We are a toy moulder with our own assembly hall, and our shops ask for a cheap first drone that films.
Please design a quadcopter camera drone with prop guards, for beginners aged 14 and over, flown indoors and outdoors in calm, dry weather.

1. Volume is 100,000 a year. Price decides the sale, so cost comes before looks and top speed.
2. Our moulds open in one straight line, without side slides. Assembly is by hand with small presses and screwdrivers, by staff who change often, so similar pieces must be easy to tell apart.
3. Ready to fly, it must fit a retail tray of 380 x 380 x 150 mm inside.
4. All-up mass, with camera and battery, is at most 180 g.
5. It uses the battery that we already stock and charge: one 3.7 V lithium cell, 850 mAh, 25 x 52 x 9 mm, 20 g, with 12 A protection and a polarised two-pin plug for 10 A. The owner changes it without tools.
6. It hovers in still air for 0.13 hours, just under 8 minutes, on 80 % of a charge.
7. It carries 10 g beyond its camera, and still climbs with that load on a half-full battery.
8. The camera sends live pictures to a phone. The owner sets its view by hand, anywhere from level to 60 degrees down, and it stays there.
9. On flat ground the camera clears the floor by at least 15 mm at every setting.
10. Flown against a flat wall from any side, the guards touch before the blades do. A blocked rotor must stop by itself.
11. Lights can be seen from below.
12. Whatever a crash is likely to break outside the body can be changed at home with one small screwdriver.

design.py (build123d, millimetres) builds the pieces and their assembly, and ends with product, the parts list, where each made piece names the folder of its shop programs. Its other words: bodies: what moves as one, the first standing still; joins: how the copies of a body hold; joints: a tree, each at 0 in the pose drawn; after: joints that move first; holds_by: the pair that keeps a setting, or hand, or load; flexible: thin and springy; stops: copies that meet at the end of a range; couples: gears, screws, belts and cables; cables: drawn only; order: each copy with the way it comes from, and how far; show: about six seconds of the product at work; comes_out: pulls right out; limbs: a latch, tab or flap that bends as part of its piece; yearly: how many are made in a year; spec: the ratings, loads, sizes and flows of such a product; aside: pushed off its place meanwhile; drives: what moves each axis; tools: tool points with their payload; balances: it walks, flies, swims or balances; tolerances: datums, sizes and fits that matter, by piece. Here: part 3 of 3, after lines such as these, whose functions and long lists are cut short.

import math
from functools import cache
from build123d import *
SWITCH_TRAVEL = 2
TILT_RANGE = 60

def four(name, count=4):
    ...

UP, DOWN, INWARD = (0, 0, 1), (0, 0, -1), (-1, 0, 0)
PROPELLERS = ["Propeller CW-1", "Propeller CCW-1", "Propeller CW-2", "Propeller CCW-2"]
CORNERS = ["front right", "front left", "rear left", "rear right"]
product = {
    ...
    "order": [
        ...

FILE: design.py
        {"group": "camera", "steps": [{"put": ["Camera bottom-1"]}, {"put": ["Video board-1"], "from": UP, "travel": 10}, {"put": four("Video screw", 2), "from": UP, "travel": 12}, {"put": ["@lens head"], "from": UP, "travel": 15},
                                      {"put": ["@camera lid"], "from": UP, "travel": 15}, {"put": four("Camera screw", 2), "from": DOWN, "travel": 18}, {"put": ["Camera plug-1"], "from": UP, "travel": 6}]},
        {"put": ["@camera"], "path": [[0, 22, 0], [0, 0, -30]]},
        {"put": four("Skid", 2), "from": DOWN, "travel": 15},
        {"put": four("Skid screw"), "from": DOWN, "travel": 12},
        {"put": four("Guard"), "from": UP, "travel": 50},
        {"put": four("Guard screw"), "from": UP, "travel": 30},
        {"put": PROPELLERS, "from": UP, "travel": 16},
        {"put": four("Propeller screw"), "from": UP, "travel": 10},
        {"group": "battery", "steps": [{"put": ["Cell-1", "Cell protection-1"]}, {"put": ["Pull tab-1"], "path": [[0, 2, -1], [0, 0, -15]]},
                                       {"put": ["Battery socket-1"], "from": UP, "travel": 10}, {"put": ["Battery plug-1"], "from": [1, 0, 0], "travel": 10}]},
        {"put": ["@battery"], "from": [0, 1, 0], "travel": 70, "aside": {"Battery door-1": [0, 12, -22]}},  # through the open door
    ],
    "show": [
        {"move": {"power switch": SWITCH_TRAVEL}, "seconds": 0.4},
        {"light": True, "seconds": 0.3},
        {"move": {f"{corner} rotor": 720 for corner in CORNERS}, "seconds": 1.5},
        {"move": {"camera tilt": TILT_RANGE, **{f"{corner} rotor": 2160 for corner in CORNERS}}, "seconds": 2, "steady": True},
        {"move": {"camera tilt": 0, **{f"{corner} rotor": 3600 for corner in CORNERS}}, "seconds": 2, "steady": True},
    ],
    "spec": {"grams": 140, "size": [336, 336, 134], "volts": 3.7, "watts": 19, "run_hours": 0.13},
}
